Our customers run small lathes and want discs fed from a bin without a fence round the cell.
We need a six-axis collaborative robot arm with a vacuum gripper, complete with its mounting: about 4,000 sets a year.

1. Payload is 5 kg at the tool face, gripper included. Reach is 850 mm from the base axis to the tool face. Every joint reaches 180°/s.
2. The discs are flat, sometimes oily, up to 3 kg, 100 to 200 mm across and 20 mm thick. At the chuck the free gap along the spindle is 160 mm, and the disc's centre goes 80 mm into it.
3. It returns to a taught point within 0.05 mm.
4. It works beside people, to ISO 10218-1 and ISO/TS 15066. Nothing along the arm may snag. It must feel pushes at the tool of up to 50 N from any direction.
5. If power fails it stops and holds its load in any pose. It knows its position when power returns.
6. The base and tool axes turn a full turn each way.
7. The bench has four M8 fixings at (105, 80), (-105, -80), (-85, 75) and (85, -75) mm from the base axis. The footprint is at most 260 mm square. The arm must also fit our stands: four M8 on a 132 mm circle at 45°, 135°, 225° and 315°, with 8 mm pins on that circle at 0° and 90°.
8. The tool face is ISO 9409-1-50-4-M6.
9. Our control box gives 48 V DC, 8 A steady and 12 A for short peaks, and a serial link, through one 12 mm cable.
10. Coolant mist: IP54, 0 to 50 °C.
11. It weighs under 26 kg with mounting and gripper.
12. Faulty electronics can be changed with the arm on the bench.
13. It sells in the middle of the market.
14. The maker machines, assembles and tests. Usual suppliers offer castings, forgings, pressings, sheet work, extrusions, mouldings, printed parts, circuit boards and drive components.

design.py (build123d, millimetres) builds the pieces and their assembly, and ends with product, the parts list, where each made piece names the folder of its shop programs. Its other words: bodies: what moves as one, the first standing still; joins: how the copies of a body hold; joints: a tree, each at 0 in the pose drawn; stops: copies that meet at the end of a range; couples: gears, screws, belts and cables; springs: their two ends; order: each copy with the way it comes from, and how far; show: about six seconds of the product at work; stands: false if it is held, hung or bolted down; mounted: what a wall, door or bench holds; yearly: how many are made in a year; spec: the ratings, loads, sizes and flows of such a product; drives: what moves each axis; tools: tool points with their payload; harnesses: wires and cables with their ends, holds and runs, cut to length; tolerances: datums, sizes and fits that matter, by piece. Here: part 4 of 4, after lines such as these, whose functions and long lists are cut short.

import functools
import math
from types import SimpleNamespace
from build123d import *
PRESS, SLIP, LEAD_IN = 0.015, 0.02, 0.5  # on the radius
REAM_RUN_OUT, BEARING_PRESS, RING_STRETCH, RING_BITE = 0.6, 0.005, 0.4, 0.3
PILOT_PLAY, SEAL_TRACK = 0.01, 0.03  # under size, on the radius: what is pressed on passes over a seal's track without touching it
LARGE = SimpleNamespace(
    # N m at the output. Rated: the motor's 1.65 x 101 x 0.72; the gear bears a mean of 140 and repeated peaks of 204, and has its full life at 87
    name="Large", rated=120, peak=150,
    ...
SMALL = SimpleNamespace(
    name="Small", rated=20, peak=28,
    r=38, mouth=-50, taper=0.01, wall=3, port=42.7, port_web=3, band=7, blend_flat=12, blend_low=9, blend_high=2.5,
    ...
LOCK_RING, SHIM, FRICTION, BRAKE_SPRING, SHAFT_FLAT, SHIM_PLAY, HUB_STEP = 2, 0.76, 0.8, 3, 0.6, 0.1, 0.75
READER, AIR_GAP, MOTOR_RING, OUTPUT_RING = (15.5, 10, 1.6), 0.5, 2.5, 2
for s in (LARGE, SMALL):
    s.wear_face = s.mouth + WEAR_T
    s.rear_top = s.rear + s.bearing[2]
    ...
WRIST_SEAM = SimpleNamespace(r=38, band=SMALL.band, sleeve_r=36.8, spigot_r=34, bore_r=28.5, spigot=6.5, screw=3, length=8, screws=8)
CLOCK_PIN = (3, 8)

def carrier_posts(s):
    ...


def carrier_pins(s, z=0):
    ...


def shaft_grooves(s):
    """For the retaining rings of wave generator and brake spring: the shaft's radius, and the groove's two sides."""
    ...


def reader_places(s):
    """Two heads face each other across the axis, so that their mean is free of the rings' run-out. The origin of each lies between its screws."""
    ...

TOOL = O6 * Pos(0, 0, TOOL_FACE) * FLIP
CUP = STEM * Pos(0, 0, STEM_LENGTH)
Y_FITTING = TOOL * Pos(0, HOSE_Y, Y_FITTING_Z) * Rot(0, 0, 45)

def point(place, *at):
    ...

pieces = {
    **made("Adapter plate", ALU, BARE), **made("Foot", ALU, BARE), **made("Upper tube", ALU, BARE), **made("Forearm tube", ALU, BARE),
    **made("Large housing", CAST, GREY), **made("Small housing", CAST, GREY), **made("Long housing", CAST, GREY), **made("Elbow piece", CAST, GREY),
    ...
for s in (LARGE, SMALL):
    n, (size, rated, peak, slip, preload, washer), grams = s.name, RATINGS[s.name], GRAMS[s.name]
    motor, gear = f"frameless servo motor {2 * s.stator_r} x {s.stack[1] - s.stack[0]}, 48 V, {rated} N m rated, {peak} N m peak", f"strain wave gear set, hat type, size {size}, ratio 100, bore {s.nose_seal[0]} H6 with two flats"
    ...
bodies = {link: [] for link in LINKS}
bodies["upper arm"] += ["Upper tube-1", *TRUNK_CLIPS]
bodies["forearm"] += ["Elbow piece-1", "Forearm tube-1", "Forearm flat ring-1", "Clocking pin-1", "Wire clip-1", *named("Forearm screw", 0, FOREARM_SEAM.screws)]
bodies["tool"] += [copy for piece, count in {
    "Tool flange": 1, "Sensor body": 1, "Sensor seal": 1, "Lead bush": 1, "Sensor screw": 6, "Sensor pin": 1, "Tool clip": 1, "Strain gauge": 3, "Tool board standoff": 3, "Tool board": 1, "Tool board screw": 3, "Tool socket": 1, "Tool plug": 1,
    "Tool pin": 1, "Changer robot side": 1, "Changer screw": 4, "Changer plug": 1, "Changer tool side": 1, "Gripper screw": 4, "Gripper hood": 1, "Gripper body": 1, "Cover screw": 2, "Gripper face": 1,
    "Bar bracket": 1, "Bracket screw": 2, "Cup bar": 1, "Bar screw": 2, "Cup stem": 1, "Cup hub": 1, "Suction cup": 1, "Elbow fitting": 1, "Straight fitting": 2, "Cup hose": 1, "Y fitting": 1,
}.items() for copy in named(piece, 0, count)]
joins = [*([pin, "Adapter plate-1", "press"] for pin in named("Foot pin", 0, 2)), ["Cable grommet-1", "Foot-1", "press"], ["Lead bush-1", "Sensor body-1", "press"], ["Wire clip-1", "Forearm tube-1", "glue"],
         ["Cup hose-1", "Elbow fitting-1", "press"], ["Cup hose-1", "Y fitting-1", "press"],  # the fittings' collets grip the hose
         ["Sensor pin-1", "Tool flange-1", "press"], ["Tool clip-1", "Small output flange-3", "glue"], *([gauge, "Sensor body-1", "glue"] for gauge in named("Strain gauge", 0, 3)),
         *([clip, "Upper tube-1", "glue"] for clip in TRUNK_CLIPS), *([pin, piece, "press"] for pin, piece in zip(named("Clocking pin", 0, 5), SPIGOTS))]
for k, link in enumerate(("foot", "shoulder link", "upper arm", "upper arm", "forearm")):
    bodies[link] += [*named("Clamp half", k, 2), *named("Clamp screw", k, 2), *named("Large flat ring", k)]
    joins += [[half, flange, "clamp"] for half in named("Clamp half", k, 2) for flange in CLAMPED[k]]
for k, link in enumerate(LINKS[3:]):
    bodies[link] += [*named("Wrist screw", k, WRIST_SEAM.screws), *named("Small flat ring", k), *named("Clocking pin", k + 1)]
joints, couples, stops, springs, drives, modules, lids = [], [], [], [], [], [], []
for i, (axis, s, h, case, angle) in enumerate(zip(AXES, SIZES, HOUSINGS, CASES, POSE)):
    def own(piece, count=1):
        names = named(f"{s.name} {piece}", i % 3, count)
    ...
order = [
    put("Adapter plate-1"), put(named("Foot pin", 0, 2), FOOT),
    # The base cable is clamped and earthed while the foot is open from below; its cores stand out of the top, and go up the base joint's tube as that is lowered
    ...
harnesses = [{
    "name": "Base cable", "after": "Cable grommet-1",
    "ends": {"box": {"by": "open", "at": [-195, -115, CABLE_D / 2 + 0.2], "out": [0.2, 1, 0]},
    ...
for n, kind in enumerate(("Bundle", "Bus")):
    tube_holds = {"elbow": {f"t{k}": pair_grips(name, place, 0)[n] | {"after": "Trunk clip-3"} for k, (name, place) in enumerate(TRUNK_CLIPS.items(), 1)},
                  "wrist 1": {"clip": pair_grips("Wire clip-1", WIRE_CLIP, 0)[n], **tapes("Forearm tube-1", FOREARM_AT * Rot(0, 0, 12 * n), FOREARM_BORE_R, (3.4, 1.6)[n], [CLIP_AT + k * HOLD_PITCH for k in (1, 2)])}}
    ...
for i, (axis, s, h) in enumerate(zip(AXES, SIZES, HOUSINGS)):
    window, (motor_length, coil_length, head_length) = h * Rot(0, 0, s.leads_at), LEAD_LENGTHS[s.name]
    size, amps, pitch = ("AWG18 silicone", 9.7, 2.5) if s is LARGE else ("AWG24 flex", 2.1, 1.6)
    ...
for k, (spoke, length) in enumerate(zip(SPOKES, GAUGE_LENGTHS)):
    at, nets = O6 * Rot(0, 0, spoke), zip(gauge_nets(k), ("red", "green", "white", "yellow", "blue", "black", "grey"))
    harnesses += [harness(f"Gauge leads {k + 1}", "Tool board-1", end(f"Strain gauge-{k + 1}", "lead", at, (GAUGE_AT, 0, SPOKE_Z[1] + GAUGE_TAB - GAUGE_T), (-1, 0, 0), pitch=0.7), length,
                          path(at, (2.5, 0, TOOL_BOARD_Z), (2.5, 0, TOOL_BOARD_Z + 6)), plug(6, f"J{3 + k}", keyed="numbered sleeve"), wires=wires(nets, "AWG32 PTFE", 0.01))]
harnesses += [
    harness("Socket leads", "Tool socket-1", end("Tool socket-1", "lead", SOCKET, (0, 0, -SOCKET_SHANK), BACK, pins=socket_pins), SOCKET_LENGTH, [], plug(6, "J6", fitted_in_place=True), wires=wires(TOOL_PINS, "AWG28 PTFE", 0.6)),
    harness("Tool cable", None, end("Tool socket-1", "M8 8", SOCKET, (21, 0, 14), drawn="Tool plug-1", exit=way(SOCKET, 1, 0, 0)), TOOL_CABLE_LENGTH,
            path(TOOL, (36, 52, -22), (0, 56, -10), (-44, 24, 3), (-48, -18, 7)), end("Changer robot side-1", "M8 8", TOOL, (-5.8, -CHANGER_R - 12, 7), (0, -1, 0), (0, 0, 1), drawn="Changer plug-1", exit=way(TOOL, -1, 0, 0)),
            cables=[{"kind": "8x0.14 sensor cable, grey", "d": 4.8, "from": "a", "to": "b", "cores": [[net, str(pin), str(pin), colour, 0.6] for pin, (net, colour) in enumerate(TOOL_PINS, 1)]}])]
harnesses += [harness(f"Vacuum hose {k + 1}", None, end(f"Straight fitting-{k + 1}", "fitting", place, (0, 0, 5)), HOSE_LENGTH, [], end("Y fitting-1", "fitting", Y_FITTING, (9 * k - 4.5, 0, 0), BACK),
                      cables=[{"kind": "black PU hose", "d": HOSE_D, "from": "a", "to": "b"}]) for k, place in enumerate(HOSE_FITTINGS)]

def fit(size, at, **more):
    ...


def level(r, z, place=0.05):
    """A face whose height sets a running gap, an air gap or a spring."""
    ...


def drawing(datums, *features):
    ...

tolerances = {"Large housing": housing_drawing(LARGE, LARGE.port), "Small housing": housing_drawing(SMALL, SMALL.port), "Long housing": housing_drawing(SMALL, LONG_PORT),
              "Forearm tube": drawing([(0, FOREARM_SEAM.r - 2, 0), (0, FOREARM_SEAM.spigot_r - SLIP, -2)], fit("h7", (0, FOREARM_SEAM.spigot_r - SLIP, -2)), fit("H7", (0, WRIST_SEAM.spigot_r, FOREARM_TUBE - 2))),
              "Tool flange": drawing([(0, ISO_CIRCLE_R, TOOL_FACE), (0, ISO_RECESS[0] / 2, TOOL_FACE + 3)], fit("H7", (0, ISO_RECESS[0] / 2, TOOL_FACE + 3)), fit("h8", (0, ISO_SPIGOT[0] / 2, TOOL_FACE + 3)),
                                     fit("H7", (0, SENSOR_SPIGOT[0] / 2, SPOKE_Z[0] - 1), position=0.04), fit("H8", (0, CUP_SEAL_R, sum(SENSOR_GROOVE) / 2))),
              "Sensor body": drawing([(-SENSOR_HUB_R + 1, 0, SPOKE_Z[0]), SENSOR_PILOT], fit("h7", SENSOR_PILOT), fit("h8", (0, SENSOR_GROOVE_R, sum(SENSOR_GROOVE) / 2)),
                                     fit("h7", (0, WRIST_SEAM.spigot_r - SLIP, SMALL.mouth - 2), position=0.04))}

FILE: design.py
for s in (LARGE, SMALL):
    pilot, rim, journal = (0, s.ring_r + PILOT_PLAY, s.ring[0] + 1), (0, s.gear_r - PILOT_PLAY, s.plate + 1), (0, s.bearing[0] / 2 + BEARING_PRESS, s.rear + 2)
    seat, bore = (0, s.tube_r + s.tube_press, s.flange_floor + 1.5), (0, s.hub_seat_r - s.hub_press, s.hub + 2)
    lock, pin_seat = (0, s.bearing[0] / 2 - PRESS, LOCK_RING / 2), point(carrier_pins(s, 1)[0], CLOCK_PIN[0] / 2 + PILOT_PLAY, 0, 0)
    (cam_r, cam_groove, _), (brake_r, _, brake_groove) = shaft_grooves(s)
    tolerances |= {f"{s.name} output flange": drawing([(0, s.mesh_r, s.ring[0]), pilot], fit("H7", pilot), fit("H6", (0, s.tube_r, s.flange_floor + 1.5), position=0.03), level(s.tube_r + 3, s.tube_end),
                                                      *[fit("H7", (0, WRIST_SEAM.spigot_r, s.mouth - 2)), level(WRIST_SEAM.sleeve_r - 1, s.mouth - s.band)] * (s is SMALL)),
                   f"{s.name} gear plate": drawing([(0, s.can_r - 2, s.bulkhead[0]), rim], fit("h7", rim), fit("H7", (0, s.bearing[1] / 2, s.bulkhead[0] - 2)), level(s.can_r - 2, s.plate)),
                   f"{s.name} cable tube": drawing([(0, s.tube_r + 0.6, s.tube_end), seat], fit("h6", seat), fit("js6", (0, s.tube_bearing[0] / 2 + BEARING_PRESS, s.tube_shoulder + 2)),
                                                   level(s.tube_r - 0.25, s.tube_shoulder)),
                   f"{s.name} motor shaft": drawing([(0, s.rotor_seat_r - 0.5, s.rear), journal], fit("js5", journal), fit("js5", (*journal[:2], s.bulkhead[0] - 2), position=0.02),
                                                    fit("js5", (0, s.nose_seal[0] / 2 - PILOT_PLAY, sum(s.cam) / 2), position=0.02), fit("js5", (0, s.hub_seat_r, s.hub + 1.5), position=0.02),
                                                    fit("h6", (0, s.rotor_seat_r - SLIP, 0)), level(s.hub_seat_r + 0.3, s.hub), level(s.nose_seal[0] / 2 + 0.25, s.cam[1]),
                                                    level(cam_r - 0.15, cam_groove), level(brake_r - 0.15, brake_groove)),
                   f"{s.name} locking ring": drawing([(0, s.bearing[0] / 2 + 0.8, 0), lock], fit("H6", lock), level(s.bearing[0] / 2 + 1, LOCK_RING)),
                   f"{s.name} encoder carrier": drawing([point(carrier_posts(s)[0], 2.6, 0, 0), pin_seat], fit("H7", pin_seat), *({"at": point(land, 0, 0, 0), "place": 0.05} for land in reader_places(s))),
                   f"{s.name} encoder hub": drawing([(0, s.bearing[0] / 2, s.hub), bore], fit("H6", bore), fit("H7", (0, s.tube_bearing[1] / 2, s.tube_shoulder + 2), position=0.03),
                                                    level(s.motor_track[1] - 1, s.track - MOTOR_RING))}

product = {
    "name": "Six-axis collaborative robot arm with vacuum gripper",
    "yearly": 4000,
    "pieces": pieces, "bodies": bodies, "joins": joins, "joints": joints, "couples": couples, "stops": stops, "springs": springs, "drives": drives, "order": order, "harnesses": harnesses, "tolerances": tolerances,
    "tools": [{"on": "Tool flange-1", "at": point(TOOL, 0, 0, 0), "payload_kg": 5}],
    "stands": False, "mounted": ["Adapter plate-1"],
    "show": [{"move": {"base": -95, "shoulder": -20, "elbow": 15, "wrist 1": 5}, "seconds": 1.2},
             {"move": {"shoulder": -32, "elbow": 2, "wrist 1": 30}, "seconds": 0.7},
             {"move": {"shoulder": -20, "elbow": 25, "wrist 1": -5}, "seconds": 0.7},
             {"move": {"base": 15, "shoulder": -45, "elbow": 55, "wrist 1": -10, "wrist 2": 90, "wrist 3": 270}, "seconds": 2},
             {"move": {"shoulder": -25, "elbow": 35, "wrist 2": 0, "wrist 3": -90}, "seconds": 2.4},
             {"move": {"base": 0, "shoulder": 0, "elbow": 0, "wrist 1": 0, "wrist 3": 0}, "seconds": 1}],
    "spec": {"grams": 22900, "volts": 48, "watts": 570, "ip": 54, "celsius": [0, 50], "mates": [["Foot-1", "PCD 132"], ["Tool flange-1", "PCD 50"]],
             "flows": [{"of": "air", "bar": 0.8, "in": point(CUP, 0, 0, 11), "out": point(Y_FITTING, 0, 0, 12), "bore": 2}]},  # a vacuum, which goes on through both hoses to the pump
}
